**Top-entry take-out robot for injection moulding machines**

**Who needs it and why**
- Moulding shops with 100 to 300 t presses. Operators now lift mouldings out by hand; cycle times drift and parts get marked.
- The product is a three-axis servo traverse robot. It reaches into the open mould from above, takes the part, turns it and lays it on a conveyor beside the press.

**Market**
- 200 a year, middle price range.

**What it must do**
- Carry 5 kg at the tool face, gripper included.
- Reach 450 mm below the platen's top; with the arm up, the gripper clears that top by 200 mm.
- Along the press axis: at least 500 mm of travel, out to 900 mm from the middle of the mounting holes.
- Set parts down at least 1,150 mm beside the press's centre line, turned by 90 degrees.
- Top speeds of at least 1.4 m/s sideways, 1.1 m/s along the press and 2.0 m/s vertically.

**What it must fit**
- Fixed platen: four M16 studs on 70 x 105 mm (EUROMAP 18 grid), on the press's centre line.
- Press interface to EUROMAP 12, 32 poles.
- Single-phase 220 V, 1.9 kW; shop air at 0.5 MPa.
- At most 1,950 mm above the platen and 3,100 mm long, in every position.
- At most 270 kg, with the operator's panel.

**Safety and duty**
- Runs round the clock in a warm indoor shop.
- The mould can't close on the arm.
- At a stop the arm doesn't sink and the part stays held.
- An axis that runs away at full speed is caught without damage.

**Who makes it**
- A machine builder with its own machining, sheet metal, welding, painting and assembly. Foundries, extruders, moulders, forges, platers, electronics firms and motion suppliers are within reach.

---

**Strokes and loads from the press**

Handling marks parts today, so I grip with four suction cups and not with jaws. The cups reach 89 mm below the tool's middle, so the vertical axis needs 450 + 200 + 89 = 739 mm. I take 850 mm. Crosswise I take 600 mm, which puts the tool face 421 to 1,021 mm from the mounting's middle. The traverse gets 1,400 mm. It starts 96 mm short of the press's centre line, so set-down lies 1,304 mm beyond it.

I estimate the moving masses, payload included, at 18 kg vertically, 47 kg crosswise and 98 kg along the beam. The worst case for the structure is the carriage at the far end with the slide fully out.

**One foot, one beam, one long arm**

Only the platen carries the robot, so the beam hangs far out from a pedestal. The main choices:

| Choice | Taken | Alternative | Why the alternative loses |
|---|---|---|---|
| Vertical arm | One stage, 1,194 mm long | Telescope | Saves about half the stroke in height, but needs a second set of guides and a second belt. The single arm tops out at 1,756 mm, under the limit |
| Beam | Aluminium extrusion, 170 x 110 mm | Steel tube, 180 x 100 x 6.3 mm | About a fifth stiffer, but 26 kg/m against 23, and it needs pads welded on and milled for the rails |
| Long drives | Belt anchored at both ends | Ball screw, 40 mm lead | 1.6 m/s means 2,400 rpm. A 27 mm root over 1.8 m whirls near 1,000 rpm on simple supports, and near 2,300 rpm clamped at both ends |
| Cabinet | Hung on the beam's end | On the floor | Shortens the robot by about 410 mm, but takes floor space and leaves cables to connect on site |
| Turning the part | Air cylinder | Fourth servo | Only two positions are needed |

The beam has two cells, with 18 mm chords and 10 mm webs, and I = 14.1 x 10⁶ mm⁴. With 960 N at 1,070 mm past the last saddle screw it sinks 960 x 1,070³ / (3 x 69,000 x 14.1 x 10⁶) = 0.4 mm, with the saddle taken as rigid; the twist from the arm's reach comes on top. Stiffness decides here, not strength: the bending stress is 4 MPa, and 6063-T6 yields at about 160.

The overhang puts about 1.5 kN m on the platen. The far pair of studs, 130 mm from the foot's edge, sees about 1,500 / (2 x 0.13) = 5.8 kN each. The slide's reach adds some 1.8 kN to one of them. A catch at the far stop adds most: the buffer pushes with about 2 x 174 J / 0.0375 m = 9.3 kN, of which 1.3 kN only cancels the motor's pull on the belt. The other 8 kN act at the moving mass's centre, some 0.6 m up, and add 8 x 0.6 / (2 x 0.13) = 18 kN a stud. That makes 26 kN, under a third of the 91 kN proof load of an M16 of class 8.8. With the slide fully out, that centre also lies about 0.5 m to the side, so the catch twists the foot on the platen with about 4 kN m; whether the studs' clamping holds this is to be worked out.

Two size 25 rails lie 120 mm apart on the beam. The slide and arm (47 kg at 0.87 m) and the crosswise arm (22 kg at 0.48 m) make 505 N m, or 505 / 0.12 / 2 = 2.1 kN on each guide block from the overhang alone. Size 20 guides serve the other two axes.

**Motors that ride along their belts**

The traverse and crosswise motors travel with their axes; the vertical one stays on the slide and draws the arm past it. Two rollers lift the anchored belt round the pulley, so there is no return run. Force is motor torque x ratio x 0.95 / pulley radius; the crosswise axis is rated a little below the 303 N that this gives.

| Axis | Motor, ratio, pulley | Top speed | Rated / peak force | Peak acceleration |
|---|---|---|---|---|
| Traverse | 750 W, 6:1, 24 teeth S8M | 1.6 m/s | 445 / 1,300 N | 1,300 / 93 = 14 m/s² without payload |
| Crosswise | 400 W, 6:1, 30 teeth S5M | 1.25 m/s | 290 / 860 N | 860 / 42 = 20 m/s² without payload |
| Vertical | 750 W with brake, 4:1, 38 teeth S5M | 2.375 m/s | 300 / 890 N | limited to 30 m/s² |

Lifting at 30 m/s² takes 18 x 39.8 = 716 N, inside the vertical peak. The brake holds 3.8 x 4 / 0.0302 = 503 N against a weight of 177 N.

**A wrist that sets the vertical limit**

A 50 mm cylinder holds the tool upright by pushing 980 N at 0.5 MPa on a lever of at least 26 mm, which gives 25.5 N m. With 5 kg at the cups, 99 mm from the axis, the vertical limit asks for 5 x 39.8 x 0.099 = 19.7 N m. Uncapped, the motor's peak would ask for 5 x 890 / 18 x 0.099 = 24.5 N m and leave almost nothing for friction, so I cap the acceleration.

**Catching a runaway**

Urethane buffers stand 10 mm past each stroke, and 28 mm past it at the traverse's far end. The traverse brings 98 x 1.6² / 2 = 125 J to a 190 J buffer. The crosswise axis brings 37 J and the vertical 51 J, each to a 60 J buffer.

The traverse's buffers land 40 mm above the rail seat. A block screwed on top of the beam would be levered off its 24 mm foot. Each stop is therefore a post that passes through a window in the upper chord and stands on the lower one, so both chords share the blow. Its head is 42 mm square: a bare 24 mm post, 43 mm high above the rail seat, would meet only about two fifths of the 40 mm buffer, and two fifths of 190 J is 76 J, against the traverse's 125 J. Behind the buffer the carriage's edge is only 20 mm high, so the 50 mm of urethane is bonded to a 6 mm steel base that carries its whole back. At the near end this base is let into the carriage, which keeps the buffer clear of the belt guard's screws. The smaller stops are sunk into their bars, which keeps their screws out of shear.

**Cables, air and the press's permits**

Motor, encoder and I/O cables and an air tube run through a chain of 40 links to a junction box on the carriage. Two small chains go on to the slide and a third to the arm. Valves and ejector sit in the junction box, so only one air tube passes through the main chain.

A safety relay drops the servo contactors and a safe 24 V line. The brake then closes and the flip valve shuts, but the vacuum stays on. An arm-up sensor or a sensor for the zone beside the press must report before the press may close.

**How each family is made at 200 a year**

| Pieces | Material | Process | What it asks of the shape |
|---|---|---|---|
| Beam, crosswise and vertical arms | 6063-T6 | Own extrusions, sawn, milled | Constant section with stock at the rail seats. The beam alone uses 420 m a year, enough to carry a die |
| Carriage | A356 | Sand casting, milled | 3 degrees of draft, 3 mm of stock, cored plinth. From solid, 8.4 kg of plate would leave about 3.5 kg |
| Drive, slide and wrist plates, stops | 6061-T6 | Milled from plate | Mostly two set-ups; shoulders and dowels for position |
| Spacer, pedestal | S235 | Laser, saw, weld | Pads 15 mm thick, faced to 14 after welding |
| Boxes, covers, guards, brackets | DC01 at 2 and 3 mm, S235 at 5 mm | Laser, brake | Inner radius of one thickness as a rule, relief beside bends |
| Belt rollers, cover posts | 6061-T6 | Turned | Bearing seats at both ends of a roller |
| Roller pins and spacers, flip shaft | C45 | Turned | Journals for bought bearings |
| Beam cap, gripper plate | 5052-H32, 6061-T6 | Laser | Flat, 8 and 6 mm thick |
| Pendant stand | S235, DC01 | Laser, brake, saw, weld | Mitred post |
| Chain tray, tube duct | 6063-T6 | Sawn stock | Plain sections with drilled holes |
| Circuit boards | FR4 | Board maker | Four corner holes |

Guides, servos, reducers, pulleys, belts, chains, air parts, switchgear and the pendant are bought.

**Assembly and service**

1. Weld and face the spacer and pedestal; dowel and bolt on the beam; fit its rails and stops.
2. Lower the carriage onto its blocks, with the crosswise arm and traverse drive already on it.
3. Add the slide with its drives and vertical arm, then the belts, guards and wrist.
4. Fit the junction box, chains, covers and cabinet.

Belts are tightened by one M6 screw at the end of each axis, with 14 mm of adjustment. The cabinet hood lifts off while the main switch stays wired on the chassis. A hatch gives access to the amplifiers.

**Check against the brief**

| Target | Verdict |
|---|---|
| 5 kg | Met on force and wrist torque, with the vertical axis held to 30 m/s²; the cups' hold isn't shown. Up to 5 x 39.8 = 199 N slides along their upright faces, so vacuum and friction must be worked out against it, then tested |
| 450 mm down, 200 mm clear | Met: 500 mm, and 251 mm with the tool turned down |
| 500 mm travel, out to 900 mm | Met: 600 and 1,021 mm |
| Set-down at 1,150 mm, turned 90 degrees | Met: 1,304 mm, 90 degrees |
| Speeds | Met by calculation: 1.6, 1.25 and 2.375 m/s against 1.4, 1.1 and 2.0 |
| Platen studs, EUROMAP 12 plug | Studs met: four 18 mm holes on 70 x 105 mm. Plug not met: the model has a round one with 32 poles, and EUROMAP 12 a rectangular one, which must replace it |
| Height 1,950 mm | Met: 1,756 mm with the arm up |
| Length 3,100 mm | Met: about 2,810 mm, with the main chain's bend at its farthest |
| 270 kg | To be weighed. The estimate of 255 kg counts 24 kg for the pendant and its stand, whose steel ballast alone weighs 15 kg |
| 220 V, 1.9 kW | To be tested. The motor ratings alone add up to 1,900 W, so the axes mustn't all run at full power together; the controller limits their joint power to 1,400 W, which may cost cycle time. At an assumed 80% from mains to shaft that draws 1,750 W, and the 24 V supply takes up to 130 W more, about 1,880 W in all |
| Air at 0.5 MPa | Met for the wrist, which needs 0.5 x 19.7 / 25.5 = 0.39 MPa before friction. The ejector's vacuum at the pressure that reaches it is to be measured |
| Mould can't close on the arm | Provided for, but each place is reported by one sensor: the circuit's performance level to ISO 13849-1 must be worked out, then tested |
| Arm and part held at a stop | Arm met: the brake holds 503 N against 177 N. The vacuum stays on at a stop, so the part stays held once the cups' hold is proved. A mains failure also takes the vacuum valve's supply, so that valve is a normally open one, which feeds the ejector without current; it then uses air until the shut-off valve is closed |
| Runaway caught | Not met yet on the crosswise and vertical axes. None of their stops covers the whole face of its buffer, so the buffers may not take their rated energy. The vertical buffer has only 9 J to spare, which the motor's rated 300 N uses up over 30 mm of squeeze, and at its motor's peak the crosswise axis brings 37 + 860 x 0.03 = 63 J to its 60 J buffer, so the drive must be cut in time. These two axes need a full face at both ends of each buffer, and stronger buffers, sized for the motor's peak force and the arm's weight as well; how they fit beside the guide blocks has to be worked out. Squeezed by the same three quarters of its 50 mm of urethane, the traverse's buffer takes 125 + 1,300 x 0.0375 = 174 J of its 190 J, which is to be checked with the moving mass weighed; then the catch is to be tested |
| Round-the-clock duty in a warm shop | Not shown: the life of guides, belts and chains and the cabinet's heat must be worked out for the real cycle, then tested |
| 200 a year | The processes suit it; the shop hours for about four robots a week are to be worked out |
| Middle price | Not costed; bought parts and shop hours must be priced before release |

Trade-offs I accept:
- The long arm sways. At the 18 m/s² possible with full payload, the payload alone bends it 90 x 1,115³ / (3 x 69,000 x 0.77 x 10⁶) = 0.8 mm, so it needs a moment to settle after a fast move.
- The main chain's bend overhangs its tray by about 200 mm at the far end.

The pendant's stand is estimated to take about 70 N on its stop button before a wheel lifts. A hard blow can tip it, so its castors must stand wider apart, how far is to be tried; this costs floor space and part of the 15 kg left under the weight limit.

To the buyer: three needs are still missed. The model that follows has neither the stronger crosswise and vertical buffers with their full faces nor the wider stance of the pendant's stand, nor the rectangular press plug. All three must be made before any robot is released.

design.py (build123d, millimetres) builds the pieces and their assembly, and ends with product, the parts list, where each made piece names the folder of its shop programs. Its other words: bodies: what moves as one, the first standing still; joins: how the copies of a body hold; joints: a tree, each at 0 in the pose drawn; loops: pins that close a linkage; couples: gears, screws, belts and cables; cables: drawn only; order: each copy with the way it comes from, and how far; show: about six seconds of the product at work; stands: false if it is held, hung or bolted down; mounted: what a wall, door or bench holds; part_of: the larger machine; yearly: how many are made in a year; spec: the ratings, loads, sizes and flows of such a product; drives: what moves each axis; tools: tool points with their payload; tolerances: datums, sizes and fits that matter, by piece. Part 1 of 6:

FILE: design.py
"""Three-axis servo traverse robot with an air flip wrist, which takes mouldings out of an injection moulding machine.

x runs along the beam, y along the crosswise arm from the beam's middle, z up from the press platen.
"""
import math
from collections import defaultdict, namedtuple

from build123d import *


# ---------------------------------------------------------------- sizes
UP, DOWN, LEFT, RIGHT, FRONT, BACK = (0, 0, 1), (0, 0, -1), (-1, 0, 0), (1, 0, 0), (0, -1, 0), (0, 1, 0)
CUT = Mode.SUBTRACT
THIN, THICK, HEAVY = 2, 3, 5  # sheet for boxes, for brackets, and for brackets that reach far
RELIEF = 0.5  # a flange begins this far from the bend next to it
SHEET_PLAY = 0.5  # on each side where one folded and coated box goes into another
LIP, CHAMFER, SLIP_FIT = 20, 0.5, 0.02
PITCH = {3: 0.5, 4: 0.7, 5: 0.8, 6: 1, 8: 1.25, 10: 1.5, 12: 1.75}
CLEARANCE = {3: 3.4, 4: 4.5, 5: 5.5, 6: 6.6, 8: 9, 10: 11, 12: 13.5}
COUNTERBORE = {4: 8, 5: 9.5, 6: 11, 8: 15, 10: 17.5}
CAP_HEAD = {3: (5.5, 2.5), 4: (7, 3), 5: (8.5, 4), 6: (10, 5), 8: (13, 6), 10: (16, 8), 12: (18, 10)}  # ISO 4762: head, key
BUTTON_KEY = {3: 2, 4: 2.5, 5: 3, 6: 4, 8: 5}  # ISO 7380
NYLOC = {4: (7, 5), 5: (8, 6.2), 8: (13, 9.2)}  # ISO 10511: across flats, height
CLINCH, CLINCH_SHANK = {3: (4.2, 6.3, 1.5), 4: (5.4, 7.9, 2), 5: (6.4, 8.7, 2)}, 0.9  # self-clinching nuts: hole, body, height
DOWEL_D, DOWEL_L, DOWEL_DEPTH, DOWEL_SEAT, DOWEL_SLIDE = 8, 20, 12, 7.97, 8.03  # an m6 dowel is pressed into its seat and slides in the other piece
PANEL_NUT, LOCK_NUT, EYEBOLT = 5, (10, 5.2), 10
EARTH_STUD, LUG_T = (5, 12), 1

TRAVERSE_RANGE = (0, 1400)
CROSSWISE_RANGE = (-320, 280)
VERTICAL_RANGE = (-600, 250)
FLIP_RANGE = (-90, 0)
LIMIT, OVERTRAVEL = 3, 10  # from the end of a stroke to where its limit sensor switches, and to its buffer

# Spacer and pedestal
PEDESTAL_X = 316
PAD_T, PAD_STOCK = 14, 15  # plates are faced after welding
SPACER_PAD, SPACER_WEB, SPACER_WEB_PITCH = (190, 170), (160, 66, 10), 40
PLATEN_HOLES, PLATEN_HOLE_D = (70, 105), 18  # for M16 platen studs on the 35 mm grid of EUROMAP 18
SPACER_HOLES, DRIVER_HOLE_D = (128, 132), 20  # clear of the studs, so that each nut takes a socket and each screw a key
PEDESTAL_PAD, PEDESTAL_TUBE, PEDESTAL_WALL = (272, 196), (260, 180), 8
SADDLE_X = (-166, 380)
SADDLE_BOLTS_X, SADDLE_BOLTS_Y, SADDLE_DOWEL_Y = (-150, 170, 350), (-55, 55), 25
GUSSET = (230, 60, 10)
VENT_D = 20

# Beam
BEAM_X, BEAM_W, BEAM_H, BEAM_Z = (-100, 2000), 170, 110, 275
BEAM_WEB, BEAM_CHORD = 10, 18
BEAM_GROOVES, BEAM_GROOVE = (94, 102), (2, 3)  # heights; depth and width
SHOULDER = 2  # the land that the rails are pushed against
RAIL_GAUGE, RAIL_PITCH, TRAVERSE_RAIL = 120, 60, (146, 1946)
RAIL_HOLE_ZONE = 0.4  # a rail's threads are drilled in the set-up that mills its seat, within a zone of this diameter
PLATE_T, BLOCK_SEAT = 15, 1  # guide blocks lie in a step so deep, against its shoulder
LUG_W, LUG_TOP, LUG_HOLE = 44, 463, 22
BEAM_EYE_X, CROSS_EYE_Y = 1965, 1000  # seats for DIN 580 eyebolts: from these and the lug the robot hangs level
RED_STOP, RED_STOP_HEAD, RED_STOP_R, FAR_STOP_X = (24, 24, 61), 42, 3, 1956  # the square head covers the whole face of the carriage's buffer
RED_STOP_SUNK, RED_STOP_EASE = BEAM_H - BEAM_CHORD, 2  # it stands on the beam's lower chord; its foot and its window clear the cell's round corners
STOP_BLOCK, STOP_HOLES, STOP_BUFFER_H, CROSS_STOP_SUNK, ARM_STOP_SUNK = (40, 26, 29), (-33, -20), 15, 7, 2  # each stop is sunk into its bar, so that its screws take no shear
UPPER_STOP, UPPER_STOP_X, UPPER_STOP_HOLES = (26, 38, 25), 195, 20
KEY_PLAY, KEY_CORNER = 0.1, 6
Buffer = namedtuple("Buffer", "d length thread stud")
LARGE_BUFFER, SMALL_BUFFER = Buffer(40, 56, 8, 12), Buffer(25, 40, 6, 8)
CARRIAGE_BUFFER_H, BUFFER_BASE = 7, 6  # the large buffer's steel base reaches over the carriage's low edge; it is let into the near end
DOG, DOG_HOLES = (40, 20, 18), (-13, 0, 13)
ZONE_DOG_X, ZONE_DOG, ZONE_DOG_DROP, ZONE_DOG_HOLES = (1060, 1780), (31, 22), 7, (-340, -115, 115, 340)  # it marks where the arm is beside the press, and lies too low for the other two sensors
HOME_SENSOR_XY, ZONE_SENSOR_XY, LIMIT_SENSOR_XY = (258, -101), (345, -112), (385, -101)
SENSOR_D, SENSOR_L, SENSOR_GAP, SENSOR_NUT = 8, 60, 2, 4

Guide = namedtuple("Guide", "rail_w rail_h seat height width length holes screw depth rail_hole")
GUIDE_25 = Guide(23, 18, 9, 33, 48, 83, 35, 6, 9, 7)  # low profile ball guide, size 25
GUIDE_20 = Guide(20, 15.5, 7, 28, 42, 69, 32, 5, 7, 6)  # size 20

# Belt drives: the belt is anchored at both ends and two rollers lift it round the pulley
Belt = namedtuple("Belt", "pitch width thick tooth cord grip roller")  # grip: the clamped length; roller: the least that may run on its back
S8M, S5M = Belt(8, 30, 5.3, 3, 0.7, 48, 80), Belt(5, 30, 3.4, 1.9, 0.5, 40, 60)
Servo = namedtuple("Servo", "flange pilot circle shaft shaft_l length screw")
SERVO_750, SERVO_750_BRAKE, SERVO_400 = Servo(80, 70, 90, 19, 35, 112, 5), Servo(80, 70, 90, 19, 35, 148, 5), Servo(60, 50, 70, 14, 30, 99, 4)
SERVO_FLANGE_T, SERVO_PLUG, SERVO_PLUGS = 8, (16, 22, 18), ((12, 36), (-12, 11))  # power and encoder plug: aside, from the tail
Reducer = namedtuple("Reducer", "ratio body length pilot circle screw shaft key offset")
HELICAL_6, PLANETARY_6, PLANETARY_4 = Reducer(6, 104, 64, 68, 130, 6, 22, 6, -48), Reducer(6, 70, 72, 52, 62, 5, 16, 5, 0), Reducer(4, 90, 85, 68, 80, 6, 22, 6, 0)
HELICAL_FLANGE, PINION_D = (114, 12), 14
HELICAL_CASE = [(-56, 64), (62, 64), (62, -30), (36, -50), (0, -62), (-44, -46), (-90, -42), (-90, 42), (-56, 44)]  # the casting's outline about the output shaft
HELICAL_DEPTH, HELICAL_SEAM, HELICAL_POCKET = 60, 42, 37  # from the flange's back to the cover's face and to its joint; the bolt pockets begin so far from the shaft
BELT_LIFT, BELT_PLANE = 6, 44  # tooth tips over the face that carries the belt; belt's middle behind the reducer's face
PULLEY_W, BELT_PLAY, KEY_L, PULLEY_WASHER_D = 36, 0.5, 28, 32  # the pulley's flanges guide the belt with this play a side
ROLLER_W, ROLLER_BORE, ROLLER_SPACER = 34, 25, (15.25, 19)
ROLLER_BEARING, WRIST_BEARING = (15, 20.4, 32, 9), (12, 15.8, 24, 6)  # 6002 and 6901: bore, inner ring, outside, width
ROLLER_SEAT, WRIST_SEAT, PIN_JOURNAL, WRIST_JOURNAL = 31.98, 24.02, 14.98, 12.01  # the ring that turns is pressed (N7, k6), the other slides (G7, f7)
PIN_SPIGOT, PIN_FLANGE, PIN_SEAT, PIN_END, PIN_THREAD = (16, 4.5), (24, 10), 5, 3, 14  # the screw draws the flange onto the plate
CIRCLIP_GROOVE = (14.3, 1.1)  # DIN 471 for a 15 mm shaft
GUARD_ROOM, GUARD_DEPTH, GUARD_POSTS, GUARD_STUD = (4, 11, 46), 60, 84, (5, 8)  # beside the rollers, over the belt's back and over the pulley's axis
GUARD_TAB, GUARD_TAB_HOLES, GUARD_LEAN = 100, 76, 9
GRIP_W, GRIP_CHANNEL, GRIP_HOLES, GRIP_GROOVE = 54, 32, (24, 42), (0.7, 1.5)  # the screws flank the channel; a groove's share of the pitch, and its corners
GRIP_HEEL, GRIP_LUG, GRIP_SLOT, GRIP_SLOT_X = 28, (14, 20), 14, -15  # the slots' travel is more than a tooth and the belt's stretch
BELT_CAP_L, BELT_CAP_T, BELT_SQUEEZE, ADJUSTER_H, ADJUSTER_GRIP = 40, 5, 0.2, 13, 22
BEAM_CAP_T, BEAM_CAP_EAR = 8, 22

# Carriage and crosswise arm
CROSS_X, CROSS_W, CROSS_H, CROSS_Z = 345, 100, 170, 561
CROSS_Y, CROSS_VOID = (-75, 1040), ((-36, 40), (-73, 73))
CROSS_GAUGE, CROSS_RAIL, CROSS_BELT_Z = 124, (10, 950), 548
CROSS_END_HOLES, CROSS_TAIL_T, CROSS_TAIL_EAR = (82, 152), 10, 22
CROSS_HEAD_TOP, CLEAT_X, CLEAT_HOLES = 680, 353, ((-4, 11), (-4, 27), (5, 19))  # the holes: aside and up
CLEAT, CLEAT_FOOT_HOLES = (24, 50, 33), (25, 40)
CARRIAGE_X, CARRIAGE_W, CARRIAGE_T, CARRIAGE_BLOCKS_X = (166, 472), 176, 20, (235, 430)
PLINTH, PLINTH_POCKET, PLINTH_ROOF, PLINTH_HOLES = (112, 156), (84, 128), 18, (44, 88)
CAST_STOCK, CAST_DRAFT, CARRIAGE_PAD = 3, 3, (36, 92, 3)
TRAVERSE_PULLEY, TRAVERSE_PLATE_X, TRAVERSE_PLATE_Z = (70, 505), (0, 160, 205), (392, 446, 570)
DRIVE_BRACKET_X, DRIVE_BRACKET, DRIVE_BRACKET_LEGS = 188, (30, 88, 126), (22, 20)
DRIVE_FOOT_HOLES, DRIVE_FOOT_DOWELS, DRIVE_POST_HOLES, DRIVE_POST_DOWELS = (40, 77), (11, 58), (21, 53, 84, 116), (37, 100)

# Slide
SIDE_PLATE_Y, SIDE_PLATE_Z, SLIDE_BLOCKS_Y = (378, 636), (472, 795), (432, 565)
SIDE_WINDOW_W, SIDE_WINDOW_Z = (140, 114), (524, 569, 600)  # wide for the rollers, narrow for the tongue
CROSS_PULLEY, CROSS_PLATE_X, CROSS_PLATE_W, TONGUE_W = (203, 490), (158, 298), 172, 96
ARM_UP = 220  # from here on the gripper is clear of the mould
FACE_PLATE_X, FACE_PLATE_Z, SLIDE_BLOCKS_Z = 66, (560, 798), (615, 728)
VERTICAL_PULLEY, VERTICAL_PLATE_Z = (342, 723), (652, 795)
ANVIL, ANVIL_Z, ANVIL_SUNK, ANVIL_BOSS, ANVIL_BOSS_D = (20, 54, 40), 723, 3, (8.5, 16.5), 18
CABLE_HOLE_D, SIDE_CABLE_HOLE, REAR_CABLE_HOLE = 25, (560, 772), (368, 820)
SLIDE_COVER_X, SLIDE_COVER_Y, SLIDE_COVER_Z, SLIDE_COVER_NOTCH = (62, 251), 396, (480, 803), (156, 700)
POST_D, POST_STUD, POST_RELIEF, POSTS = 12, (6, 12), (4.5, 2), ((87, 783), (235, 783), (87, 575))
MOTOR_BOX_X, MOTOR_BOX_Y, MOTOR_BOX_Z = (292, 394), 375, (664, 856)
MOTOR_BOX_INLETS_Y, MOTOR_BOX_INLET_Z, MOTOR_LID_HOLES_X = (480, 442), 777, (318, 376)
BRIDGE, BRIDGE_Y, BRIDGE_TAB = (156, 142, 55), 420, (24, 15)
HUB, HUB_AT_XZ, HUB_SOCKETS = (30, 124, 20), (120, 680), (-40, -24, -8, 8, 24, 40)  # sensor distributor

# Vertical arm
ARM_X, ARM_Y, ARM_W, ARM_Z = 220, 665, 60, (298, 1492)
ARM_WALL, ARM_VOID_R, ARM_CAP_HOLES = 7, 14, 48
ARM_CAP_X, ARM_CAP_T, ARM_RAIL = (-36, 50), 8, (320, 1490)
ARM_STOP_Y, ARM_RIB, WRIST_W = 646, 6, 58  # the rail is pushed against the rib; the arm's end is milled to the wrist's width
DUCT, DUCT_Y, DUCT_Z, TIE_MOUNT = (50, 30, 2), 678, (430, 902), (20, 12, 4)

# Wrist and gripper
FLIP_Y, FLIP_Z, LEVER, TRUNNION_H = 691, 100, 26, 180  # the rod's pin lies LEVER before and LEVER under the axis
CHEEK_T, CHEEK_NOSE, CHEEK_TOP, CHEEK_WINDOW = 12, 25, 243, (76, 28)
CHEEK_HOLES_Z, CHEEK_HOLE_PITCH, CHEEK_DOWEL_L, TRUNNION_D, BUSH_D, BUSH_SEAT, WRIST_FLOAT = (307, 333), 36, 80, 12, 14, 13.97, 0.2
FLIP_W, FLIP_FACE, FLIP_FACE_H, FLIP_HUB_R, FLIP_LEVER_R, FLIP_SLOT = 56, 40, 50, 16, 12, (18, 13)
FLIP_SHAFT_D, FLIP_PRESS, FLIP_LEAD_IN, ROD_PIN_L = 14, 0.04, 0.3, 50
CYLINDER, CYLINDER_L, CYLINDER_PORT_H = (50, 56, 16), 113, 41  # bore, outside and rod
CYLINDER_PORTS, REED_SWITCHES, REED_RAIL = (-22, -104), (-32, -84), 31  # from the trunnion
STOP_BOLT, STOP_BOLT_ARM, STOP_BOLT_HOLE = Buffer(10, 7, 6, 18), 33, 16
COUPLING, COUPLING_Z, COUPLING_PORTS = (50, 20, 14), 146, (-12, 0, 12)
FLANGE_W, FLANGE_T, FLANGE_HOLES, TOOL_HOLES = 84, 10, (38, 30), 60
FLANGE_DOWEL_PITCH, TOOL_DOWEL_HOLES = 32, ((-30, 0, 0), (30, -10, 0))  # a gripper goes on one way only
GRIPPER_W, GRIPPER_T, GRIPPER_WAIST, CUP_PITCH, CUP_THREAD, SPLITTER_H = 160, 6, (64, 34), 128, (10, (-12, 0)), 38

# Cable chains and their trays
Link = namedtuple("Link", "pitch width height wall cover end fold screw hinge pin ease")  # hinge: from the middle to the pivots, toward the inside of the bend; ease: of the outer corners
BIG_LINK, SMALL_LINK = Link(35, 76, 40, 8, 3, 60, 30, 4, 11, 9, 0.5), Link(27, 40, 30, 6, 2.5, 40, 50, 3, 8, 7, 1.3)
LINK_SKIN, LINK_GAP, LINK_PLAY = 1.5, 0.2, 0.1
TRAY_X, TRAY_Y, TRAY_Z, TRAY_H = (88, 2078), (-240, -105), 243, 37
TRAY_BRACKETS_X, TRAY_HOLES_Y, BRACKET_FLANGE, BRACKET_HOLE = (112, 1560), (-222, -117), 30, 19
MAIN_CHAIN_Y, MAIN_FOOT_X, MAIN_HEAD, MAIN_LINKS, MAIN_BEND, MAIN_DROOP = -160, 1290, (566, 608), 40, 21, 4
CROSS_TRAY, CROSS_TRAY_X, CROSS_TRAY_Z, CROSS_TRAY_WALLS = (110, 900), 493, 657, (25, 49)
CROSS_TRAY_SLOT, CROSS_TRAY_SLOT_Y, CROSS_BRACKETS_Y = (76, 120), 85, (180, 760)
CROSS_FOOT_Y, CROSS_HEAD_Y, CROSS_LINKS, TWIN_PITCH, CROSS_LOOP, TOW_BAR = 540, 570, 18, 44, 96, (90, 20, 10)
ARM_CHAIN_FOOT, ARM_CHAIN_HEAD_Z, ARM_LINKS, ARM_LOOP, ARM_BRACKET_Z = (238, 730, 826), 1030, 21, 120, (982, 1062)
HEAD_CHEEK, HEAD_CHEEK_T = [(-66, 15), (-56, -17), (-12, -17), (26, -2), (26, 15)], 1.5  # of the vertical chain's end piece: along the chain from its last pivot, and across
CHAIN_STAY_Z = (799, 833)

# Junction box and air parts
JUNCTION_X, JUNCTION_Y, JUNCTION_Z = (184, 502), (-205, -90), (425, 636)
GROMMET_HOLE, SMALL_GROMMET_HOLE, GROMMET_WALL = 32, 14, 3
JUNCTION_OUTLET_X, JUNCTION_OUTLETS_Z, JUNCTION_SIDE_OUTLET, JUNCTION_TOP_OUTLET = 440, (600, 545), (-150, 605), (210, -176)
IO_BOARD, IO_BOARD_XZ, RELAY_BOARD, BOARD_T, BOARD_HOLE, BOARD_MARGIN, STANDOFF = (100, 110), (256, 520), (70, 86), 1.6, 3.2, 5, (4.2, 10)
VALVES_XY, VALVE_BASE, EJECTOR_X = (375, -160), (110, 50, 18), 456
VALVES_X, VALVE_TOP = (-33, -11, 11, 33), 48
REGULATOR_XY, REGULATOR, REGULATOR_PORTS = (256, -128), (70, 44, 48), (-10, 10)
SHUT_OFF_X, SHUT_OFF_TOP, SHUT_OFF_HEAD, SHUT_OFF_AXIS_X = (-12, 35), 72, (30, 18, 17), 19
PRESSURE_SWITCH, PRESSURE_SWITCH_Z, SILENCER_Z, NEEDLE_Z = (28, 16, 12), 78, 33, 56
BULKHEAD, BULKHEAD_XY, FITTING_PITCH, FITTING_ROWS, FITTINGS = (90, 30, 44), (438, -175), 12, (35, 23, 11), 10
FILTER_AT_XYZ, FILTER_NECK, BOWL_THREAD = (-86, -232, 280), 30, (42, (-56, -48))

# Cabinet
CABINET_X, CABINET_W, CABINET_D, CABINET_Z, CABINET_H = -238, 284, 400, 197, 380
HOOD_OUT, HOOD_SHELF, HOOD_R, HOOD_SEAM = 90, 305, 12, 36
PANEL_EDGE, PANEL_SCREWS_X, PANEL_SCREWS_Z = 12, (-225, -144, -98, -36), (60, 195, 283)
SWITCH_PANEL, SEAM_STRIP, SEAM_HOLES = (-112, 227), (19, 6, 26), ((-122, 201), (-38, 237))  # the strip's lap on the hood and on the panel, and its gap to the chassis
CABINET_BRACKET_Y, CABINET_HOLES = (12, 55, 95), (156, 80)
HATCH, HATCH_RIM, HATCH_Z = (360, 310), 20, 400
SHELF_X, TRUNK_Y, GLANDS_Y, GLAND_D, TRUNK_GLAND_D = -195, -20, (-155, -115, 22, 130, -70, 75), 20, 32
SWITCH_XZ, SWITCH_BODY = (-290, 394), (43, 42)
BREAKER_XZ, BREAKER_BEZEL, BREAKER_BODY = (-297, 278), (63, 46, 3), (44, 38, 58)
FAN_XZ, FAN, FAN_HOLES = (-450, 470), (80, 25), 71.5
AMPLIFIER, AMPLIFIER_Z, AMPLIFIERS_Y, CONTROLLER_Y = (60, 170, 170), 408, (-120, -35, 35), 125
AMPLIFIER_SOCKETS = (52, 18, -18, -52)  # motor, encoder, bus, supply
DIN_X, DIN_L, DIN_TERMINAL, NOISE_FILTER_XY = -462, 330, 33, (-340, -90)
DIN_UNITS = {"Contactor": (45, 82, (-131, -85)), "Safety relay": (45, 105, (-39,)), "Area relay": (18, 90, (-7,)), "Power supply": (55, 105, (31,)),
             "Press terminals": (63, 56, (91,)), "Terminal block": (26, 42, (138,))}  # width, height, places
RELAY_BOX, RELAY_BOX_Y, RELAY_BOX_Z, RELAY_PORT_D, RELAY_PORT_Z = (88, 130, 50), -130, 265, 18, 243
RESISTOR_COVER, RESISTOR_COVER_XZ, RESISTOR, RESISTOR_XZ = (127, 266, 88), (-67.5, 277), (40, 230, 20), (-55, 287)
COVER_SLOTS, COVER_SLOT = (10, 11), (56, 5)  # count and pitch; length and width

# Cables
LEAD, TRUNK_LANE, AIR_LANE = 24, -9, 20  # straight length out of a chain or bundle; lanes across the main chain
COIL, COIL_TURNS = (1283, -245, 402), 9
IO_SOCKETS = {"bus": (0, 45), "slide": (40, 22), "wrist": (40, -2), "vacuum": (40, -26), "valves": (27, -46), "limit": (6, -46), "zone": (-11, -46), "home": (-28, -46), "pressure": (-40, -26)}
RELAY_SOCKETS = {"controller": (0, -30), "press": (0, 30)}

# Pendant stand
STAND_XY, STAND_TURN, STAND_BASE, STAND_TOP = (660, 161), 10, (320, 300, 22), 85
CASTOR_PITCH, CASTOR_PLATE, CASTOR_HOLES, CASTOR_WHEEL, CASTOR_TRAIL = (260, 240), (48, 3), 38, (50, 18), 18
STAND_WEIGHT, STAND_WEIGHT_NOTCH, CRADLE_PLATE, CRADLE_PLATE_Y = (306, 286, 25), 53, (90, 130), 5
STAND_POST, STAND_POST_Y = (40, 2), 85
CRADLE, CRADLE_EDGE, CRADLE_TILT = (200, 262, 55), (-95, 810), 25
PENDANT, BUTTON_BOX, BUTTON_BOX_RISE = (178, 180, 91), (70, 56), 40
PENDANT_X, PENDANT_RAKE, PENDANT_SHELLS, PENDANT_CHIN = -15, 5, (11, 36), (22, 5)  # the shells end so far under the face; the chin's length and fall
PENDANT_SCREEN, PENDANT_SCREEN_Y, PENDANT_BEZEL = (142, 107), -8, 3  # 7 inch, 4 to 3
PENDANT_STOP, PENDANT_KEY, PENDANT_FLAP, PENDANT_LEAD = (65, 67), (-68, 66), (-76, -36), (-62, -22)
BUTTONS_X, BUTTON_D, STOP_BUTTON_X, STOP_BUTTON_D = (-80, -52, -12, 20), 16, 68, 22
CRADLE_INLET, STRIP, STRIP_Y, STRIP_WAYS, STRIP_PITCH = (70, 70), (164, 20, 12), 112, 18, 8
STAND_AWAY = 1750  # it is wheeled past the end of the beam before the robot runs


# ---------------------------------------------------------------- places
def span(middle, size):
    return middle - size / 2, middle + size / 2


def middle(ends):
    return (ends[0] + ends[-1]) / 2


def extent(ends):
    return ends[-1] - ends[0]


def less(values, origin):
    return tuple(v - origin for v in values)


def frame(origin, z=UP, x=None):
    """A place whose z axis points the given way."""
    return Plane(origin, x_dir=x or (BACK if abs(z[0]) == 1 else RIGHT), z_dir=z).location


def spots(xs, ys, zs):
    """Every combination of the given coordinates."""
    xs, ys, zs = (v if isinstance(v, (tuple, list)) else (v,) for v in (xs, ys, zs))
    return [(x, y, z) for x in xs for y in ys for z in zs]


def point(at, *local):
    return (at * Pos(*local)).position


def way(at, local=UP):
    return point(at, *local) - at.position


def dowels(out, first, second, at=Pos()):
    """A round and a diamond pin, which point out of the piece that they are pressed into; the diamond one forgives an error of pitch."""
    return [at * frame(p, out, tuple(Vector(second) - Vector(first))) for p in (first, second)]


def rail_holes(ends):
    count = int((extent(ends) - 20) // RAIL_PITCH) + 1
    return [middle(ends) + (k - (count - 1) / 2) * RAIL_PITCH for k in range(count)]


SPACER_TOP = 2 * PAD_T + SPACER_WEB[1]
TUBE_H = BEAM_Z - SPACER_TOP - 2 * PAD_T
SEAT_Z = BEAM_Z + BEAM_H
LAND_Z = SEAT_Z + SHOULDER
BEAM_FRONT = -BEAM_W / 2
END_FACE_X = BEAM_X[0] - PLATE_T
CARRIAGE_Z = SEAT_Z + GUIDE_25.height
CROSS_SEAT_X, CROSS_RIGHT_X = span(CROSS_X, CROSS_W)
CROSS_LAND_X = CROSS_SEAT_X - SHOULDER
CROSS_UNDER_Z = CROSS_Z - CROSS_H / 2
PAD_Z = CARRIAGE_Z + CARRIAGE_T + CARRIAGE_PAD[2]
CARRIAGE_PAD_XY = (DRIVE_BRACKET_X - CROSS_X, PLATE_T - BELT_PLANE + DRIVE_BRACKET[1] / 2)
SIDE_X = span(CROSS_SEAT_X - GUIDE_20.height + BLOCK_SEAT - PLATE_T / 2, PLATE_T)
ARM_LEFT, ARM_RIGHT = span(ARM_X, ARM_W)
ARM_FRONT, ARM_BACK = span(ARM_Y, ARM_W)
FACE_Y = span(ARM_FRONT - GUIDE_20.height + BLOCK_SEAT - PLATE_T / 2, PLATE_T)
POST_L = FACE_Y[0] - SLIDE_COVER_Y
SIDE_SHOULDER, FACE_SHOULDER = CROSS_Z + (CROSS_GAUGE + GUIDE_20.width) / 2 - SIDE_PLATE_Z[0], ARM_X - GUIDE_20.width / 2 - FACE_PLATE_X
TONGUE_Z = CROSS_BELT_Z + BELT_PLANE - PLATE_T / 2
ANVIL_X = ARM_LEFT + ARM_STOP_SUNK - STOP_BUFFER_H
FLOOR_Z, WALL_X = CABINET_Z + THICK, CABINET_X - THICK
RELAY_BOX_X, RELAY_LID_Y = CABINET_X + RELAY_BOX[0] / 2, RELAY_BOX_Y - RELAY_BOX[2]
PIN_SHOULDER = BELT_PLANE - ROLLER_W / 2 - PLATE_T
ROLLER_SPACER_L = ROLLER_W - 2 * ROLLER_BEARING[3]
PIN_L = PIN_SHOULDER + ROLLER_W + PIN_END
GUARD_WALL = GUARD_DEPTH + THIN - RELIEF
BRIDGE_TOP = CROSS_TRAY_Z + THIN + THICK + SMALL_LINK.height + CROSS_LOOP + TOW_BAR[2]
CLEAR = OVERTRAVEL + SMALL_BUFFER.length
RED_STOPS_X = CARRIAGE_X[0] + BUFFER_BASE + TRAVERSE_RANGE[0] - LARGE_BUFFER.length - OVERTRAVEL, FAR_STOP_X
RED_STOPS_Y = span(0, RAIL_GAUGE)[::-1]
CROSS_STOPS_Y = [CROSS_PULLEY[1] + end + s * (TONGUE_W / 2 + CLEAR) for end, s in zip(CROSSWISE_RANGE, (-1, 1))]
ARM_STOPS_Z = [ANVIL_Z - end + s * (ANVIL[2] / 2 + CLEAR) for end, s in zip(VERTICAL_RANGE, (1, -1))]
CROSS_SENSORS_Y = [y - end - s * LIMIT for y, end, s in zip(CROSS_STOPS_Y, CROSSWISE_RANGE, (-1, 1))]
VERTICAL_SENSORS_Z = [z + end + s * LIMIT for z, end, s in zip(ARM_STOPS_Z, VERTICAL_RANGE, (-1, 1))] + [ARM_STOPS_Z[1] + ARM_UP]
RED_STOP_KEYS = [(span(x + s * RED_STOP[0] / 2 - BEAM_X[0], RED_STOP[0] + KEY_PLAY), span(y, RED_STOP[1] + 2 * (KEY_CORNER - RED_STOP_R) + 1)) for x, y, s in zip(RED_STOPS_X, RED_STOPS_Y, (-1, 1))]
CROSS_STOP_KEY = span(middle(CROSS_STOPS_Y) - CROSS_Y[0], extent(CROSS_STOPS_Y) + 2 * STOP_BLOCK[0]), span(TONGUE_Z - CROSS_Z, STOP_BLOCK[1] + 2 * KEY_CORNER)
UPPER_STOP_KEY = (-ARM_W / 2 - 2 * KEY_CORNER, KEY_CORNER - GUIDE_20.rail_w / 2 - 2), span(ARM_STOPS_Z[0] + UPPER_STOP[1] / 2 - ARM_Z[0], UPPER_STOP[1] + KEY_PLAY)
LOWER_STOP_KEY = span(ARM_STOPS_Z[1] - STOP_BLOCK[0] / 2 - ARM_Z[0], STOP_BLOCK[0] + KEY_PLAY)
ANVIL_KEY = span(ANVIL_X - FACE_PLATE_X, ANVIL[0] + 2 * KEY_CORNER), span(ANVIL_Z - FACE_PLATE_Z[0], ANVIL[2] + KEY_PLAY)
WRIST_LAP = FLIP_Z + CHEEK_TOP + RELIEF - ARM_Z[0]

SPACER_FOOT_AT, SPACER_HEAD_AT = Pos(PEDESTAL_X, 0, 0), Pos(PEDESTAL_X, 0, SPACER_TOP - PAD_T)
SPACER_WEBS_AT = [frame((PEDESTAL_X, y, SPACER_TOP / 2), FRONT) for y in span(0, SPACER_WEB_PITCH)] + [frame((x, 0, SPACER_TOP / 2), RIGHT) for x in span(PEDESTAL_X, SPACER_WEB[0] + SPACER_WEB[2])]
PEDESTAL_FOOT_AT, PEDESTAL_TUBE_AT, SADDLE_AT = (Pos(PEDESTAL_X, 0, z) for z in (SPACER_TOP, SPACER_TOP + PAD_T, BEAM_Z - PAD_T))
GUSSET_AT = frame((PEDESTAL_X + PEDESTAL_TUBE[0] / 2, 0, BEAM_Z - PAD_T), FRONT)
BEAM_AT, END_PLATE_AT, BEAM_CAP_AT = Pos(BEAM_X[0], 0, BEAM_Z), frame((END_FACE_X, 0, BEAM_Z), RIGHT), frame((BEAM_X[1], 0, BEAM_Z), RIGHT)
RED_STOPS_AT = [frame((x, y, SEAT_Z - RED_STOP_SUNK), UP, side) for x, y, side in zip(RED_STOPS_X, RED_STOPS_Y, (RIGHT, LEFT))]
CARRIAGE_BUFFERS_AT = [frame((x, y, CARRIAGE_Z + CARRIAGE_BUFFER_H), side) for x, y, side in zip((CARRIAGE_X[0] + BUFFER_BASE, CARRIAGE_X[1]), RED_STOPS_Y, (LEFT, RIGHT))]
STOP_BUFFER = frame((0, 0, STOP_BUFFER_H), RIGHT)
BEAM_EYE_AT, CROSS_EYE_AT = Pos(BEAM_EYE_X, RAIL_GAUGE / 2, SEAT_Z), Pos(CROSS_X, CROSS_EYE_Y, CROSS_Z + CROSS_H / 2)
CROSS_STOPS_AT = [frame((CROSS_LAND_X + CROSS_STOP_SUNK, y, TONGUE_Z), LEFT, side) for y, side in zip(CROSS_STOPS_Y, (BACK, FRONT))]
UPPER_STOP_AT = frame((UPPER_STOP_X, ARM_FRONT + ARM_STOP_SUNK, ARM_STOPS_Z[0] + UPPER_STOP[1] / 2), FRONT)
LOWER_STOP_AT = frame((ARM_LEFT + ARM_STOP_SUNK, ARM_STOP_Y, ARM_STOPS_Z[1]), LEFT, UP)
DOGS_AT = [Pos(x, BEAM_FRONT, SEAT_Z) for x in (HOME_SENSOR_XY[0], *(LIMIT_SENSOR_XY[0] + end + s * (LIMIT + DOG[0] / 2) for end, s in zip(TRAVERSE_RANGE, (-1, 1))))]
ZONE_DOG_AT = Pos(middle(ZONE_DOG_X), BEAM_FRONT, SEAT_Z - ZONE_DOG_DROP)
TRAY_AT, TRAY_BRACKETS_AT = Pos(TRAY_X[0], middle(TRAY_Y), TRAY_Z), [Pos(x, 0, BEAM_Z) for x in TRAY_BRACKETS_X]

TRAVERSE_RAILS_AT = [Pos(middle(TRAVERSE_RAIL), y, SEAT_Z) for y in span(0, RAIL_GAUGE)]
TRAVERSE_BLOCKS_AT = [Pos(x, y, SEAT_Z) for y in span(0, RAIL_GAUGE) for x in CARRIAGE_BLOCKS_X]
CROSS_RAILS_AT = [frame((CROSS_SEAT_X, middle(CROSS_RAIL), z), LEFT) for z in span(CROSS_Z, CROSS_GAUGE)]
CROSS_BLOCKS_AT = [frame((CROSS_SEAT_X, y, z), LEFT) for z in span(CROSS_Z, CROSS_GAUGE) for y in SLIDE_BLOCKS_Y]
ARM_RAIL_AT, *ARM_BLOCKS_AT = (frame((ARM_X, ARM_FRONT, z), FRONT, UP) for z in (middle(ARM_RAIL), *SLIDE_BLOCKS_Z))

CARRIAGE_AT, CROSS_ARM_AT = Pos(CROSS_X, 0, CARRIAGE_Z), Pos(CROSS_X, CROSS_Y[0], CROSS_Z)
DRIVE_BRACKET_AT = Pos(DRIVE_BRACKET_X, PLATE_T - BELT_PLANE, PAD_Z)
CROSS_HEAD_AT, CROSS_TAIL_AT = frame((CROSS_X, CROSS_Y[0], CROSS_Z), FRONT), frame((CROSS_X, CROSS_Y[1] + CROSS_TAIL_T, CROSS_Z), FRONT)
CLEAT_AT = Pos(CLEAT_X, CROSS_Y[0], CROSS_Z + CROSS_H / 2)
CROSS_TRAY_AT, CROSS_BRACKETS_AT = Pos(CROSS_TRAY_X, CROSS_TRAY[1] / 2, CROSS_TRAY_Z), [Pos(CROSS_RIGHT_X, y, CROSS_TRAY_Z) for y in CROSS_BRACKETS_Y]
JUNCTION_AT, JUNCTION_LID_AT = (frame((middle(JUNCTION_X), y, middle(JUNCTION_Z)), FRONT) for y in JUNCTION_Y[::-1])
JUNCTION_GROMMETS_AT = [frame((JUNCTION_X[1], MAIN_CHAIN_Y + TRUNK_LANE, MAIN_HEAD[1]), RIGHT), frame((JUNCTION_X[0], *JUNCTION_SIDE_OUTLET), LEFT), Pos(*JUNCTION_TOP_OUTLET, JUNCTION_Z[1]),
                        *(frame((JUNCTION_OUTLET_X, JUNCTION_Y[1], z), BACK) for z in JUNCTION_OUTLETS_Z)]
AIR_INLET_AT = frame((JUNCTION_X[1], MAIN_CHAIN_Y + AIR_LANE, MAIN_HEAD[1]), RIGHT)
CHAIN_SHELF_AT = Pos(JUNCTION_X[1], MAIN_CHAIN_Y, MAIN_HEAD[1] - BIG_LINK.height / 2)
IO_BOARD_AT = frame((IO_BOARD_XZ[0], JUNCTION_Y[1] - STANDOFF[1], IO_BOARD_XZ[1]), FRONT)
VALVES_AT, EJECTOR_AT = (Pos(x, VALVES_XY[1], JUNCTION_Z[0] + THIN) for x in (VALVES_XY[0], EJECTOR_X))
REGULATOR_AT, BULKHEAD_AT = Pos(*REGULATOR_XY, JUNCTION_Z[1]), Pos(*BULKHEAD_XY, JUNCTION_Z[1])
REGULATOR_GAUGE, FILTER_GAUGE = frame((-22, -REGULATOR[1] / 2, 37), FRONT), frame((0, -27, -30), FRONT)
PRESSURE_SWITCH_AT, SHUT_OFF_AT = REGULATOR_AT * Pos(SHUT_OFF_X[0], 0, PRESSURE_SWITCH_Z), REGULATOR_AT * Pos(SHUT_OFF_AXIS_X, 0, SHUT_OFF_TOP)
SILENCER_AT, NEEDLE_AT = (REGULATOR_AT * frame((REGULATOR[0] / 2, -8, z), RIGHT) for z in (SILENCER_Z, NEEDLE_Z))
FITTING_HOLES = [frame(((k - 2.5) * FITTING_PITCH, 0, z), FRONT) for z in FITTING_ROWS for k in range(6)]
TRAVERSE_SENSORS_AT = [Pos(*xy, SEAT_Z + SENSOR_GAP - drop) for xy, drop in ((HOME_SENSOR_XY, 0), (ZONE_SENSOR_XY, ZONE_DOG_DROP), (LIMIT_SENSOR_XY, 0))]

SIDE_PLATE_AT = frame((SIDE_X[0], SIDE_PLATE_Y[0], SIDE_PLATE_Z[0]), RIGHT)
FACE_PLATE_AT = frame((FACE_PLATE_X, FACE_Y[1], FACE_PLATE_Z[0]), FRONT)
ANVIL_AT, HUB_AT = Pos(ANVIL_X, FACE_Y[1] - ANVIL_SUNK, ANVIL_Z), frame((HUB_AT_XZ[0], FACE_Y[0], HUB_AT_XZ[1]), FRONT)
POSTS_AT = [frame((x, FACE_Y[0], z), FRONT) for x, z in POSTS]
SLIDE_COVER_AT = frame((middle(SLIDE_COVER_X), SLIDE_COVER_Y - THIN, middle(SLIDE_COVER_Z)), BACK, LEFT)
MOTOR_BOX_AT = frame((middle(MOTOR_BOX_X), MOTOR_BOX_Y, middle(MOTOR_BOX_Z)), BACK, LEFT)
MOTOR_LID_AT, BRIDGE_AT = Pos(MOTOR_BOX_X[0], MOTOR_BOX_Y, MOTOR_BOX_Z[1]), Pos(MOTOR_BOX_X[1], BRIDGE_Y, BRIDGE_TOP)
MOTOR_BOX_GROMMETS_AT = [frame((MOTOR_BOX_X[1], y, MOTOR_BOX_INLET_Z), RIGHT) for y in MOTOR_BOX_INLETS_Y]
MOTOR_LID_GROMMET_AT = frame((MOTOR_BOX_X[0] - THIN, *SIDE_CABLE_HOLE), LEFT)
CROSS_SENSORS_AT = [frame((CROSS_LAND_X + CROSS_STOP_SUNK - STOP_BLOCK[2] - SENSOR_GAP, y, TONGUE_Z), LEFT, UP) for y in CROSS_SENSORS_Y]
VERTICAL_SENSORS_AT = [frame((ARM_LEFT, point(UPPER_STOP_AT, 0, 0, UPPER_STOP[2] + SENSOR_GAP).Y, VERTICAL_SENSORS_Z[0]), FRONT),
                       *(frame((ANVIL_X, ARM_STOP_Y - STOP_BLOCK[1] / 2 - SENSOR_GAP, z), FRONT) for z in VERTICAL_SENSORS_Z[1:])]
ANVIL_BUFFER_AT = ANVIL_AT * Pos(*ANVIL_BOSS, ANVIL[2] / 2)
TOW_BAR_AT = Pos(CROSS_TRAY_X, CROSS_HEAD_Y - SMALL_LINK.end / 2, BRIDGE_TOP - THICK - TOW_BAR[2])
CHAIN_STAY_AT = Pos(ARM_CHAIN_FOOT[0] + SMALL_LINK.height / 2, SIDE_PLATE_Y[1], middle(CHAIN_STAY_Z))

ARM_AT, ARM_CAP_AT = (Pos(ARM_X, ARM_Y, z) for z in ARM_Z)
DUCT_AT, ARM_BRACKET_AT = Pos(ARM_LEFT - DUCT[0] / 2, DUCT_Y, DUCT_Z[0]), Pos(ARM_LEFT, ARM_BACK, ARM_BRACKET_Z[0])
TIE_MOUNT_AT = DUCT_AT * frame((0, DUCT[2] - DUCT[1] / 2, extent(DUCT_Z) - TIE_MOUNT[1]), BACK)
FLIP_AT = Pos(ARM_X, FLIP_Y, FLIP_Z)
LEFT_CHEEK_AT, RIGHT_CHEEK_AT = (Pos(x, FLIP_Y, FLIP_Z) for x in span(ARM_X, WRIST_W))
CHEEK_DOWELS_AT, COUPLING_AT = [frame((ARM_X, ARM_Y, z), RIGHT) for z in CHEEK_HOLES_Z], LEFT_CHEEK_AT * frame((-CHEEK_T, -LEVER, COUPLING_Z), LEFT, FRONT)
CYLINDER_AT, ROD_PIN_AT = FLIP_AT * Pos(0, -LEVER, TRUNNION_H), FLIP_AT * frame((-ROD_PIN_L / 2, -LEVER, -LEVER), RIGHT)
REEDS_AT = [CYLINDER_AT * Pos(0, -REED_RAIL, z) for z in REED_SWITCHES]
STOP_BOLTS = [frame((0, CHEEK_NOSE, STOP_BOLT_ARM), BACK), frame((0, -STOP_BOLT_ARM, -CHEEK_NOSE), DOWN)]
FLANGE_AT = FLIP_AT * frame((0, FLIP_FACE, 0), BACK, LEFT)
GRIPPER_AT = FLANGE_AT * Pos(0, 0, FLANGE_T)
CUPS_AT = [GRIPPER_AT * Pos(p) * Rot(0, 0, 180 * (p[0] > 0)) for p in spots(span(0, CUP_PITCH), span(0, CUP_PITCH), GRIPPER_T)]
SPLITTER_AT = GRIPPER_AT * Pos(0, SPLITTER_H, GRIPPER_T)

CABINET_AT = Pos(CABINET_X, 0, CABINET_Z)
FRONT_PANEL_AT, REAR_PANEL_AT = (frame((CABINET_X, y, CABINET_Z), FRONT) for y in (THIN - CABINET_D / 2, CABINET_D / 2))
CABINET_BRACKETS_AT = [frame((END_FACE_X, 0, BEAM_Z + BEAM_H / 2), z) for z in (UP, DOWN)]
HATCH_AT = frame((CABINET_X - CABINET_W, 0, HATCH_Z), LEFT)
TRUNK_GLAND_AT, *GLANDS_AT = (frame((SHELF_X, y, CABINET_Z + HOOD_SHELF), DOWN) for y in (TRUNK_Y, *GLANDS_Y))
*AMPLIFIERS_AT, CONTROLLER_AT = (frame((WALL_X, y, AMPLIFIER_Z), LEFT, FRONT) for y in (*AMPLIFIERS_Y, CONTROLLER_Y))
DIN_RAIL_AT, NOISE_FILTER_AT = Pos(DIN_X, 0, FLOOR_Z), Pos(*NOISE_FILTER_XY, FLOOR_Z)
SWITCH_AT, FAN_AT = frame((SWITCH_XZ[0], -CABINET_D / 2, SWITCH_XZ[1]), FRONT), frame((FAN_XZ[0], CABINET_D / 2 - THIN, FAN_XZ[1]), FRONT)
BREAKER_AT, SEAM_STRIP_AT = frame((BREAKER_XZ[0], -CABINET_D / 2, BREAKER_XZ[1]), FRONT), FRONT_PANEL_AT * Pos(0, 0, -THIN)
RELAY_BOX_AT, RELAY_BOARD_AT, RELAY_LID_AT = (frame((RELAY_BOX_X, y, RELAY_BOX_Z), FRONT) for y in (RELAY_BOX_Y, RELAY_BOX_Y - STANDOFF[1], RELAY_LID_Y))
RELAY_PORT_AT = frame((CABINET_X, RELAY_BOX_Y - 32, RELAY_PORT_Z), RIGHT)
FILTER_AT = Pos(FILTER_AT_XYZ)
RESISTOR_PLATE_AT = frame((RESISTOR_COVER_XZ[0], BEAM_FRONT, RESISTOR_COVER_XZ[1]), FRONT)
RESISTOR_COVER_AT = frame((RESISTOR_COVER_XZ[0], BEAM_FRONT - THIN - RESISTOR_COVER[2], RESISTOR_COVER_XZ[1]), BACK, LEFT)
RESISTOR_AT, RESISTOR_INLET_AT = frame((RESISTOR_XZ[0], BEAM_FRONT - THIN, RESISTOR_XZ[1]), FRONT), frame((-104, BEAM_FRONT, 180), BACK)
CHASSIS_EARTHS_AT, HOOD_EARTH_AT = [Pos(x, 165, FLOOR_Z) for x in (-390, -350)], frame((-390, CABINET_D / 2 - THIN, 300), FRONT)
HATCH_EARTH_AT, JUNCTION_EARTH_AT = frame((CABINET_X - CABINET_W, 140, 290), RIGHT), frame((470, JUNCTION_Y[1] - THIN, 505), FRONT)
PANEL_EARTH_AT, RESISTOR_EARTH_AT = frame((-320, THIN - CABINET_D / 2, 335), BACK, DOWN), frame((-104, BEAM_FRONT - THIN, 235), FRONT, UP)
COVER_EARTH_AT = RESISTOR_COVER_AT * frame((51, 103, THIN), UP, BACK)

STAND_AT = Pos(*STAND_XY, 0) * Rot(0, 0, STAND_TURN)
STAND_BASE_AT, STAND_POST_AT = STAND_AT * frame((0, 0, STAND_TOP), DOWN), STAND_AT * Pos(0, STAND_POST_Y, STAND_TOP)
CASTORS_AT = [STAND_AT * Pos(p) for p in spots(span(0, CASTOR_PITCH[0]), span(0, CASTOR_PITCH[1]), 0)]
CRADLE_AT = STAND_AT * Pos(0, *CRADLE_EDGE) * Rot(CRADLE_TILT, 0, 0) * Pos(0, CRADLE[1] / 2, -CRADLE[2])
STAND_POST_L = CRADLE_EDGE[1] + (STAND_POST_Y - CRADLE_EDGE[0]) * math.tan(math.radians(CRADLE_TILT)) - (CRADLE[2] + HEAVY) / math.cos(math.radians(CRADLE_TILT)) - STAND_TOP
STAND_WEIGHT_AT, CRADLE_PLATE_AT = STAND_BASE_AT * Pos(0, 0, THICK), CRADLE_AT * Pos(0, CRADLE_PLATE_Y, -HEAVY)
PENDANT_AT = CRADLE_AT * Pos(PENDANT_X, THIN + (PENDANT[1] - CRADLE[1]) / 2, THIN)
PENDANT_FACE = Pos(0, -PENDANT[1] / 2, PENDANT[2]) * Rot(PENDANT_RAKE, 0, 0) * Pos(0, PENDANT[1] / 2, 0)
PENDANT_FACE_AT, PENDANT_BOOT = PENDANT_AT * PENDANT_FACE, PENDANT_FACE * frame((PENDANT_LEAD[0], -PENDANT[1] / 2, PENDANT_LEAD[1]), FRONT)
BUTTON_FACE_AT = CRADLE_AT * Pos(0, (CRADLE[1] - BUTTON_BOX[0]) / 2 - 2 * THIN, CRADLE[2] + BUTTON_BOX_RISE)
BUTTON_BOX_AT = BUTTON_FACE_AT * frame((0, 0, 0), DOWN)
*BUTTONS_AT, STOP_BUTTON_AT = (BUTTON_FACE_AT * Pos(x, 0, 0) for x in (*BUTTONS_X, STOP_BUTTON_X))

CRADLE_GLANDS_AT, STRIP_AT = [CRADLE_AT * frame((s * CRADLE_INLET[0], CRADLE_INLET[1], 0), DOWN) for s in (1, -1)], CRADLE_AT * Pos(0, STRIP_Y, THIN)
MAINS_PLUG_AT = frame((260, 170, 22), RIGHT)
PRESS_PLUG_AT, CONVEYOR_PLUG_AT = Pos(1218, -266, 285) * Rot(0, 155, 0), frame((1192, -60, 125), DOWN)
HOSE_PLUG_AT = Pos(1800, -99, 306) * Rot(0, 110, 0)

# ---------------------------------------------------------------- screw patterns
# Screws in tapped holes and clinch nuts are set with medium thread locker; the others have nuts with a nylon insert
Screws = namedtuple("Screws", "head d length grip places clinch")


def screws(head, d, length, grip, out, points, on=(Pos(),), clinch=0):
    """Screws that enter their threads at the points of each place in on; the heads stand grip further out. clinch: they enter sheet so thick, with a nut in its far face."""
    return Screws(head, d, length, grip, [at * frame(p, out) for at in on for p in points], clinch)


def square(side, z=0):
    return spots(span(0, side), span(0, side), z)


def land_height(belt):
    """Of a grip's side lands, on which the cap is screwed down metal to metal."""
    return BELT_LIFT + belt.thick - BELT_SQUEEZE


class Drive:
    """One belt axis. at: the reducer's face, x along the belt, y away from it. run: the belt's adjustable end, x along it, z off its face."""

    def __init__(self, name, base, carrier, at, run, length, spread, belt, teeth, wheel, servo, reducer, plug_turn, guard_under=None, guard_over=GUARD_ROOM[2]):
        self.name, self.base, self.carrier, self.at, self.run, self.length = name, base, carrier, at, run, length
        self.spread, self.belt, self.teeth, self.wheel, self.servo, self.reducer = spread, belt, teeth, wheel, servo, reducer
        to_belt, land = (at.position - run.position).dot(way(run)) - BELT_LIFT - belt.thick, land_height(belt)
        self.drop, self.radius = to_belt - belt.roller / 2, teeth * belt.pitch / math.tau - belt.cord
        self.pins = [at * frame((x, -self.drop, -PLATE_T), DOWN) for x in (-spread, spread)]
        self.motor = at * Pos(reducer.offset, 0, reducer.length) * Rot(0, 0, plug_turn)
        self.pulley = at * Pos(0, 0, -BELT_PLANE)
        self.anchor = run * Pos(length, 0, 0) * Rot(0, 0, 180)
        self.pin_screws = screws("Button", 8, 20, PLATE_T - PIN_SEAT, DOWN, [(0, 0, -PIN_SEAT)], self.pins)
        self.guard_ys = (-(guard_under or to_belt - GUARD_ROOM[1]), guard_over)
        self.guard = at * Pos(0, middle(self.guard_ys), -PLATE_T - GUARD_DEPTH - THIN)
        self.guard_posts = [at * frame((x, 0, -PLATE_T), DOWN) for x in span(0, GUARD_POSTS)]
        self.guard_screws = screws("Button", 5, 8, THIN, UP, [(0, 0, GUARD_DEPTH)], self.guard_posts)
        corners = square(reducer.circle / math.sqrt(2))
        self.reducer_screws = screws("Cap", reducer.screw, 25, HELICAL_FLANGE[1] if reducer.offset else PLATE_T, UP if reducer.offset else DOWN, corners, [at])
        self.motor_screws = screws("Cap", servo.screw, 16, SERVO_FLANGE_T, UP, square(servo.circle / math.sqrt(2)), [self.motor])
        self.pulley_screw = screws("Cap", 6, 16, THICK + 1, DOWN, [(0, 0, 1 - PULLEY_W / 2)], [self.pulley])
        cap_holes = span(belt.grip / 2, GRIP_HOLES[0]), span(0, GRIP_HOLES[1])
        self.anchor_screws = screws("Button", 5, 25, land + BELT_CAP_T, UP, spots(*cap_holes, 0), [self.anchor])
        self.cap_screws = screws("Button", 5, 12, BELT_CAP_T, UP, spots(*cap_holes, land), [run])
        self.grip_screws = screws("Cap", 6, 20, land, UP, spots(GRIP_SLOT_X, cap_holes[1], 0), [run])
        self.adjuster = screws("Cap", 6, 40, ADJUSTER_GRIP, LEFT, [(-GRIP_HEEL, 0, ADJUSTER_H)], [run])


BELT_END = ADJUSTER_GRIP + GRIP_HEEL
TRAVERSE = Drive("Traverse", "frame", "carriage", frame((TRAVERSE_PULLEY[0], -BELT_PLANE, TRAVERSE_PULLEY[1]), FRONT), frame((BEAM_X[1] + BEAM_CAP_T - BELT_END, 0, LAND_Z), UP, LEFT),
                 length=2048, spread=48, belt=S8M, teeth=24, wheel="Large pulley", servo=SERVO_750, reducer=HELICAL_6, plug_turn=-90, guard_over=TRAVERSE_PLATE_Z[2] + THIN - TRAVERSE_PULLEY[1])
CROSSWISE = Drive("Crosswise", "carriage", "slide", frame((*CROSS_PULLEY, CROSS_BELT_Z + BELT_PLANE), UP, BACK), frame((CROSS_LAND_X, CROSS_Y[1] + CROSS_TAIL_T - BELT_END, CROSS_BELT_Z), LEFT, FRONT),
                  length=1020, spread=36, belt=S5M, teeth=30, wheel="Small pulley", servo=SERVO_400, reducer=PLANETARY_6, plug_turn=0, guard_under=SIDE_X[0] - THIN - CROSS_PULLEY[0])
VERTICAL = Drive("Vertical", "arm", "slide", frame((VERTICAL_PULLEY[0], ARM_Y - BELT_PLANE, VERTICAL_PULLEY[1]), FRONT, DOWN), frame((ARM_RIGHT, ARM_Y, ARM_Z[1] + ARM_CAP_T - BELT_END), RIGHT, DOWN),
                 length=1105, spread=40, belt=S5M, teeth=38, wheel="Vertical pulley", servo=SERVO_750_BRAKE, reducer=PLANETARY_4, plug_turn=90)
DRIVES = TRAVERSE, CROSSWISE, VERTICAL


def stop_screws(stops):
    return screws("Cap", 6, 30, 21, UP, spots(STOP_HOLES, 0, 0), stops)


def board_screws(at, size):
    return screws("Button", 3, 8, BOARD_T, UP, spots(*(span(0, side - 2 * BOARD_MARGIN) for side in size), 0), [at])


def panel_screws(out, xs, zs):
    y = out[1] * (CABINET_D / 2 - THIN - SHEET_PLAY)
    return screws("Button", 4, 8, THIN + SHEET_PLAY, out, spots(xs, y, PANEL_EDGE) + spots(-PANEL_EDGE, y, zs), [CABINET_AT], THICK)


def rail_screws(guide, length, ends, rails):
    return screws("Cap", guide.screw, length, guide.seat, UP, spots(less(rail_holes(ends), middle(ends)), 0, 0), rails)


SPACER_SCREWS = screws("Cap", 12, 30, PAD_T, DOWN, spots(span(PEDESTAL_X, SPACER_HOLES[0]), span(0, SPACER_HOLES[1]), SPACER_TOP))
SPACER_DOWELS = dowels(UP, *spots(PEDESTAL_X, span(0, SPACER_HOLES[1]), SPACER_TOP))
SADDLE_SCREWS = screws("Cap", 10, 30, PAD_T, DOWN, spots(SADDLE_BOLTS_X, SADDLE_BOLTS_Y, PAD_T), [SADDLE_AT])
SADDLE_DOWELS = dowels(UP, *spots(SADDLE_BOLTS_X[::2], SADDLE_DOWEL_Y, PAD_T), SADDLE_AT)
TRAVERSE_RAIL_SCREWS = rail_screws(GUIDE_25, 20, TRAVERSE_RAIL, TRAVERSE_RAILS_AT)
BEAM_END_HOLES = span(0, 70), span(BEAM_Z + BEAM_H / 2, BEAM_H - BEAM_CHORD)
END_PLATE_SCREWS = screws("Cap", 8, 25, 6.5, LEFT, spots(BEAM_X[0], *BEAM_END_HOLES))
BEAM_CAP_SCREWS = screws("Button", 6, 20, BEAM_CAP_T, RIGHT, spots(BEAM_X[1], *BEAM_END_HOLES))
RED_STOP_SCREWS = screws("Cap", 10, 35, BEAM_CHORD, DOWN, [(-RED_STOP[0] / 2, 0, 0)], RED_STOPS_AT)
DOG_SCREWS = screws("Button", 4, 8, THIN, FRONT, spots(DOG_HOLES, 0, middle(BEAM_GROOVES) - BEAM_H), DOGS_AT)
ZONE_DOG_SCREWS = screws("Button", 4, 8, THIN, FRONT, spots(ZONE_DOG_HOLES, 0, 7 - ZONE_DOG[1]), [ZONE_DOG_AT])
TRAY_BRACKET_SCREWS = screws("Cap", 6, 12, THICK, DOWN, spots(BRACKET_HOLE, span(0, 90), 0), TRAY_BRACKETS_AT)
TRAY_SCREWS = screws("Button", 5, 14, 2 * THICK, UP, spots(BRACKET_HOLE, TRAY_HOLES_Y, TRAY_Z - BEAM_Z - THICK), TRAY_BRACKETS_AT)
